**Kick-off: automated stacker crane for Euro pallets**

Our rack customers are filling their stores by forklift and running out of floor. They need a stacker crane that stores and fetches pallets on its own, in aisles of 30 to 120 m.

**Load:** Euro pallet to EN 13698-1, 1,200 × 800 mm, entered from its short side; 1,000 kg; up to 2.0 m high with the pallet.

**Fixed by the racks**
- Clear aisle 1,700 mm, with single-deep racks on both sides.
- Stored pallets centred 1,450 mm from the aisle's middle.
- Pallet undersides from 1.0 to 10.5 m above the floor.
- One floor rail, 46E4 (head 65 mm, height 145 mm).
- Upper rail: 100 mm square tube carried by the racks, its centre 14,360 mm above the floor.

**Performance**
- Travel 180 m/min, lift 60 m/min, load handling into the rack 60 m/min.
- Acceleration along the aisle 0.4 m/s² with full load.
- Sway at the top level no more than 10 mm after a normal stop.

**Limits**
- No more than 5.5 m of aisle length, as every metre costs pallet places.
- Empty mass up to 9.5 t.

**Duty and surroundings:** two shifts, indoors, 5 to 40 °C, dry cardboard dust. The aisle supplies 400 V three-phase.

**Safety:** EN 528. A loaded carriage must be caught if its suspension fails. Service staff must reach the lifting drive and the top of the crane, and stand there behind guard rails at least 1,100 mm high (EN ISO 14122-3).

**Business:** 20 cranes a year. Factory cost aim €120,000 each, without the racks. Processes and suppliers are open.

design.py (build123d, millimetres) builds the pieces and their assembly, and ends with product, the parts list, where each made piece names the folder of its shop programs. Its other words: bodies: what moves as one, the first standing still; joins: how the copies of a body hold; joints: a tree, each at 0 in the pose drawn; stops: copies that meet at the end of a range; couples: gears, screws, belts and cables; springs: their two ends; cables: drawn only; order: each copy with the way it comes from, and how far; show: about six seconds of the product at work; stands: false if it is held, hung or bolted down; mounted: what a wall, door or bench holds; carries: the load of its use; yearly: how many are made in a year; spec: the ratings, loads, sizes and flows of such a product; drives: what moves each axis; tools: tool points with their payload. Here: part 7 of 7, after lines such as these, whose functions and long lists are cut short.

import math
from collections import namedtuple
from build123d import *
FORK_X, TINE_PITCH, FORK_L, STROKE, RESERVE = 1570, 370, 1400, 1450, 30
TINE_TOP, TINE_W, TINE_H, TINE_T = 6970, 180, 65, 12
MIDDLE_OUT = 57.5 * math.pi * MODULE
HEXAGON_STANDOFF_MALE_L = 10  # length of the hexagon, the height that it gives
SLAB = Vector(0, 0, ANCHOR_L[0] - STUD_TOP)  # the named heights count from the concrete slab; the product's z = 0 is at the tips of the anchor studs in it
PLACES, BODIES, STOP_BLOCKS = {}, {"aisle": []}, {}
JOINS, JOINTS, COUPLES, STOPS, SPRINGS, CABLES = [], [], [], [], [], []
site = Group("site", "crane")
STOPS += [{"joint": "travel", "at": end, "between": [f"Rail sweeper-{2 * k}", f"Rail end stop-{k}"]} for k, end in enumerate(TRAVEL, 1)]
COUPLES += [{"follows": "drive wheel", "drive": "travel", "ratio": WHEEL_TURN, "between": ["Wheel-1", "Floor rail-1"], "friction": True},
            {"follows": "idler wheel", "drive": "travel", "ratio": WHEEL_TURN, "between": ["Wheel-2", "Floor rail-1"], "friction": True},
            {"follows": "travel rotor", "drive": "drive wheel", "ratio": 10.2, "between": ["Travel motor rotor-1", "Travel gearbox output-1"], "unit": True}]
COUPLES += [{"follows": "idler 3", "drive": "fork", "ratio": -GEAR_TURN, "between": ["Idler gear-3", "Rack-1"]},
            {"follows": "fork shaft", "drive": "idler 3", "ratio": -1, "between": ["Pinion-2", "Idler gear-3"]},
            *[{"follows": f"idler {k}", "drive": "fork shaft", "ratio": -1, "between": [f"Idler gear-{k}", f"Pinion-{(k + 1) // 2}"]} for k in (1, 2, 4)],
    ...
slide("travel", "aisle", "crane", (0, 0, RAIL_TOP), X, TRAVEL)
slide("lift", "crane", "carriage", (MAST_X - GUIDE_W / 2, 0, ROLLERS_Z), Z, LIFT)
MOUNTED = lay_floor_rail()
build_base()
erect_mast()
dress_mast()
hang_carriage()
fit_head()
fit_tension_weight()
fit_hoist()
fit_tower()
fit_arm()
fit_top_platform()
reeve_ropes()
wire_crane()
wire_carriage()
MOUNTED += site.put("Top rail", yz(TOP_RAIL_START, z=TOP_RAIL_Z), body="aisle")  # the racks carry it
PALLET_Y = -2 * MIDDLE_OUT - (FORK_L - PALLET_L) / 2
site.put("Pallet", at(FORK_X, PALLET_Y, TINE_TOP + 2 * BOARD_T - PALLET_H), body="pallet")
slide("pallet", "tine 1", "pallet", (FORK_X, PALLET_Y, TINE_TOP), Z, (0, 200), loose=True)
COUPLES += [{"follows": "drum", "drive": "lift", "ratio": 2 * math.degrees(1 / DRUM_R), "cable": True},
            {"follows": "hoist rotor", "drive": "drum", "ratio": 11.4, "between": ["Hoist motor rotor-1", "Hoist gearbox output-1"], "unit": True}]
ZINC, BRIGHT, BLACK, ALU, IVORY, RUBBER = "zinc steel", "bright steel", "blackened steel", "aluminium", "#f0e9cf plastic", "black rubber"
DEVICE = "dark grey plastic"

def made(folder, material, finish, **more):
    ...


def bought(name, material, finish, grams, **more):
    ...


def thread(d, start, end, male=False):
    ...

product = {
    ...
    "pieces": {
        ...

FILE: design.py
        "Cover grommet": bought("rubber grommet for a 25 mm hole in a 2 mm wall", "rubber", RUBBER, 4),
        "Duct grommet": bought("rubber grommet for a 25 mm hole in a 4 mm wall", "rubber", RUBBER, 4),
        "Deck grommet": bought("rubber grommet for a 40 mm hole in a 5 mm wall", "rubber", RUBBER, 8),
        "Mast grommet": bought("rubber grommet for a 25 mm hole in an 8 mm wall", "rubber", RUBBER, 5),
        "Supply grommet": bought("rubber grommet for a 60 mm hole in an 8 mm wall", "rubber", RUBBER, 11),
        "Web grommet": bought("rubber grommet for a 60 mm hole in a 15 mm wall", "rubber", RUBBER, 14),
        "Cabinet fan": bought("guarded axial fan 24 V 50 W, 900 m3/h", "PA6", DEVICE, 1900),
        "Hoist inverter": bought("frequency inverter 400 V 30 kW 60 A with safe torque off", "PC", DEVICE, 26000),
        "Travel inverter": bought("frequency inverter 400 V 15 kW 32 A with safe torque off", "PC", DEVICE, 15000),
        "Fork inverter": bought("frequency inverter 400 V 1.5 kW 4 A with braking resistor and safe torque off", "PC", DEVICE, 2800),
        "Line filter": bought("line filter 400 V 100 A", "aluminium", ALU, 5500),
        "Main switch": bought("main switch with fuses 400 V 100 A, with extension shaft", "PC", DEVICE, 2330),
        "Safety controller": bought("fail-safe programmable controller 24 V 20 W", "PC", DEVICE, 1500),
        "Remote input unit": bought("fail-safe remote input and output unit 24 V 8 W", "PC", DEVICE, 700),
        "Power supply": bought("power supply 400 V to 24 V 10 A, with input fuses and current limit", "aluminium", ALU, 1100),
        "Brake contactor": bought("brake contactor 400 V 9 A with mirror contact, coil 24 V", "PC", DEVICE, 450),
        "Supply breaker": bought("circuit breaker, 3 poles, 400 V 6 A, on its rail", "PC", DEVICE, 400),
        "Travel breaker": bought("circuit breaker, 3 poles, 400 V 50 A, on its rail", "PC", DEVICE, 400),
        "Mast rail breaker": bought("circuit breaker, 3 poles, 400 V 16 A, on its rail", "PC", DEVICE, 400),
        "Earth block": bought("earth terminal block, 6 ways to 35 mm2, bonded through its rail", "PA6", "green plastic", 350),
        "Braking resistor": bought("braking resistor 12 ohm 5 kW with thermal cut-out, in a vented case", "steel", ZINC, 12000),
        "Stop button": bought("emergency stop station 68 x 68, 40 mm head, 2 NC, 24 V, on a wall plate", "ABS", "yellow plastic", 160),
        "Head stop button": bought("slim emergency stop box 44 x 68, 40 mm head, 2 NC, 24 V, on a wall plate", "ABS", "#d5280f plastic", 130),
        "Main switch handle": bought("lockable handle with door coupling, for the main switch", "PA6", "#d5280f plastic", 200),
        "Earth stud": {"bought": "STUD M6x12"},
        "Relay board": made("relay_board", "FR4", "green plastic"),
        "Board standoff": bought("male-female hexagon standoff M3 x 10 + 6, 5.5 across flats, brass", "brass", "brass", 2.23, threads=[thread(3, (0, 0, -0.75), (0, 0, -6), True), thread(3, (0, 0, HEXAGON_STANDOFF_MALE_L), (0, 0, 4))]),
        "Bolt M8x16": {"bought": "ISO4017 M8x16"},
        "Bolt M8x25": {"bought": "ISO4017 M8x25"},
        "Bolt M8x55": {"bought": "ISO4017 M8x55"},
        "Bolt M10x16": {"bought": "ISO4017 M10x16"},
        "Bolt M10x30": {"bought": "ISO4017 M10x30"},
        "Bolt M10x70": {"bought": "ISO4017 M10x70"},
        "Bolt M12x25": {"bought": "ISO4017 M12x25"},
        "Bolt M12x30": {"bought": "ISO4017 M12x30"},
        "Bolt M12x40": {"bought": "ISO4017 M12x40"},
        "Bolt M12x60": {"bought": "ISO4017 M12x60"},
        "Bolt M12x80": {"bought": "ISO4017 M12x80"},
        "Bolt M14x25": {"bought": "ISO4017 M14x25"},
        "Bolt M16x35": {"bought": "ISO4017 M16x35"},
        "Bolt M16x45": {"bought": "ISO4017 M16x45"},
        "Bolt M16x50": {"bought": "ISO4017 M16x50"},
        "Bolt M20x50": {"bought": "ISO4017 M20x50"},
        "Bolt M20x75": {"bought": "ISO4017 M20x75"},
        "Bolt M20x110": {"bought": "ISO4017 M20x110"},
        "Bolt M24x80": {"bought": "ISO4017 M24x80"},
        "Bolt M24x120": {"bought": "ISO4017 M24x120"},
        "Nut M6": {"bought": "ISO4032 M6"},
        "Nut M10": {"bought": "ISO4032 M10"},
        "Nut M12": {"bought": "ISO4032 M12"},
        "Nut M16": {"bought": "ISO4032 M16"},
        "Nut M20": {"bought": "ISO4032 M20"},
        "Nut M24": {"bought": "ISO4032 M24"},
        "Screw M3x6": {"bought": "ISO7380 M3x6", "finish": ZINC},
        "Screw M4x10": {"bought": "ISO7380 M4x10", "finish": ZINC},
        "Screw M6x12": {"bought": "ISO7380 M6x12", "finish": ZINC},
        "Screw M6x16": {"bought": "ISO7380 M6x16", "finish": ZINC},
        "Screw M6x30": {"bought": "ISO7380 M6x30", "finish": ZINC},
        "Screw M8x20": {"bought": "ISO7380 M8x20", "finish": ZINC},
        "Screw M8x35": {"bought": "ISO7380 M8x35", "finish": ZINC},
        "Screw M10x35": {"bought": "ISO7380 M10x35", "finish": BLACK},
    },
    "bodies": BODIES,
    "joins": JOINS,
    "joints": JOINTS,
    "stops": STOPS,
    "couples": COUPLES,
    "springs": SPRINGS,
    "drives": [
        {"joint": "travel", "by": ["Travel motor stator-1", "Travel motor rotor-1"], "rated": 4750, "peak": 9000, "speed": 3000, "brake": True},
        {"joint": "lift", "by": ["Hoist motor stator-1", "Hoist motor rotor-1"], "rated": 27000, "peak": 45000, "speed": 1000, "brake": True},
        {"joint": "fork", "by": ["Fork motor stator-1", "Fork motor rotor-1"], "rated": 2700, "peak": 4000, "speed": 500, "brake": True},
    ],
    "tools": [{"on": "Tine-1", "at": SLAB + (FORK_X, PALLET_Y, TINE_TOP), "payload_kg": 1000}],
    # Rails: 3 x 400 V + PE from the aisle collectors (30 mm cable, 4 x 35 mm2), through the main switch with its 100 A fuses and the line filter, to the hoist inverter
    # and three breakers: 50 A for the travel inverter, 6 A for the cabinet's 24 V 10 A supply, and 16 A for the mast's conductor rail,
    # which also carries PE and the safety bus, and feeds the fork inverter and the carriage's 24 V 10 A supply.
    # Each inverter gives twice its rated current for 3 s.
    # Hoist motor 30 kW, 55 A (peak 92 A): hoist inverter, 28 mm hybrid cable (4 x 16 mm2, brake pair, encoder pair), brake contactors 3 and 4.
    # Travel motor 15 kW, 29 A (peak 55 A): travel inverter, 18 mm hybrid cable (4 x 6 mm2, brake pair, encoder pair), brake contactors 1 and 2.
    # Each pair of contactors lies in series; each has a fail-safe output of the controller, which reads its mirror contact before every start.
    # Fork motor 1.5 kW, 3.4 A (peak 5 A): fork inverter, 10 mm hybrid cable (4 x 1 mm2), its 24 V brake on the carriage's relay board.
    # Each brake and encoder has a 6 mm lead to its motor's terminal box. The braking resistor hangs on the common DC link, 12 mm.
    # Earth blocks: to each door's stud, and by a roof tie to the steelwork; the motors are earthed through their cables.
    # Safety controller, 6 mm leads: stop buttons at the ladder's foot, in the cage, on the hoist platform and on the head; aisle limit switches,
    # governor switch, the governor's slack-rope sensor, load cell, range finder. Fan: 24 V, 5 mm.
    # Remote input unit, 5 mm leads: height reader, gear sensor, two lift switches, the fork shaft's encoder (behind the slip clutch), a centre sensor
    # for each tine, overhang 2, occupied bin 2, load on board 1). Travel and fast lift need both tines home.
    # An 8 mm control lead (two channels of safe torque off, field bus) runs from the controller to the hoist and the travel inverter, and from the remote unit to the fork inverter.
    # Any stop button, on two channels, takes the torque off all inverters and drops the contactors and the relay board's supply: all brakes close.
    "cables": CABLES,
    "order": site.steps,
    "show": [
        {"move": {"lift": 100}, "seconds": 0.5},
        {"move": {"fork": MIDDLE_OUT}, "seconds": 1.5},
        {"move": {"travel": 650, "lift": -5700}, "seconds": 3},
        {"move": {"fork": 2 * MIDDLE_OUT}, "seconds": 1.5},
        {"move": {"lift": -5800}, "seconds": 0.5},
    ],
    "carries": [{"on": ["Tine-1", "Tine-2"], "newtons": 9810}],
    "stands": False,
    "mounted": MOUNTED,
    "spec": {"grams": 8400000, "volts": 400},  # an estimate: 7.8 t of crane, and 0.6 t of rails and pallet
}
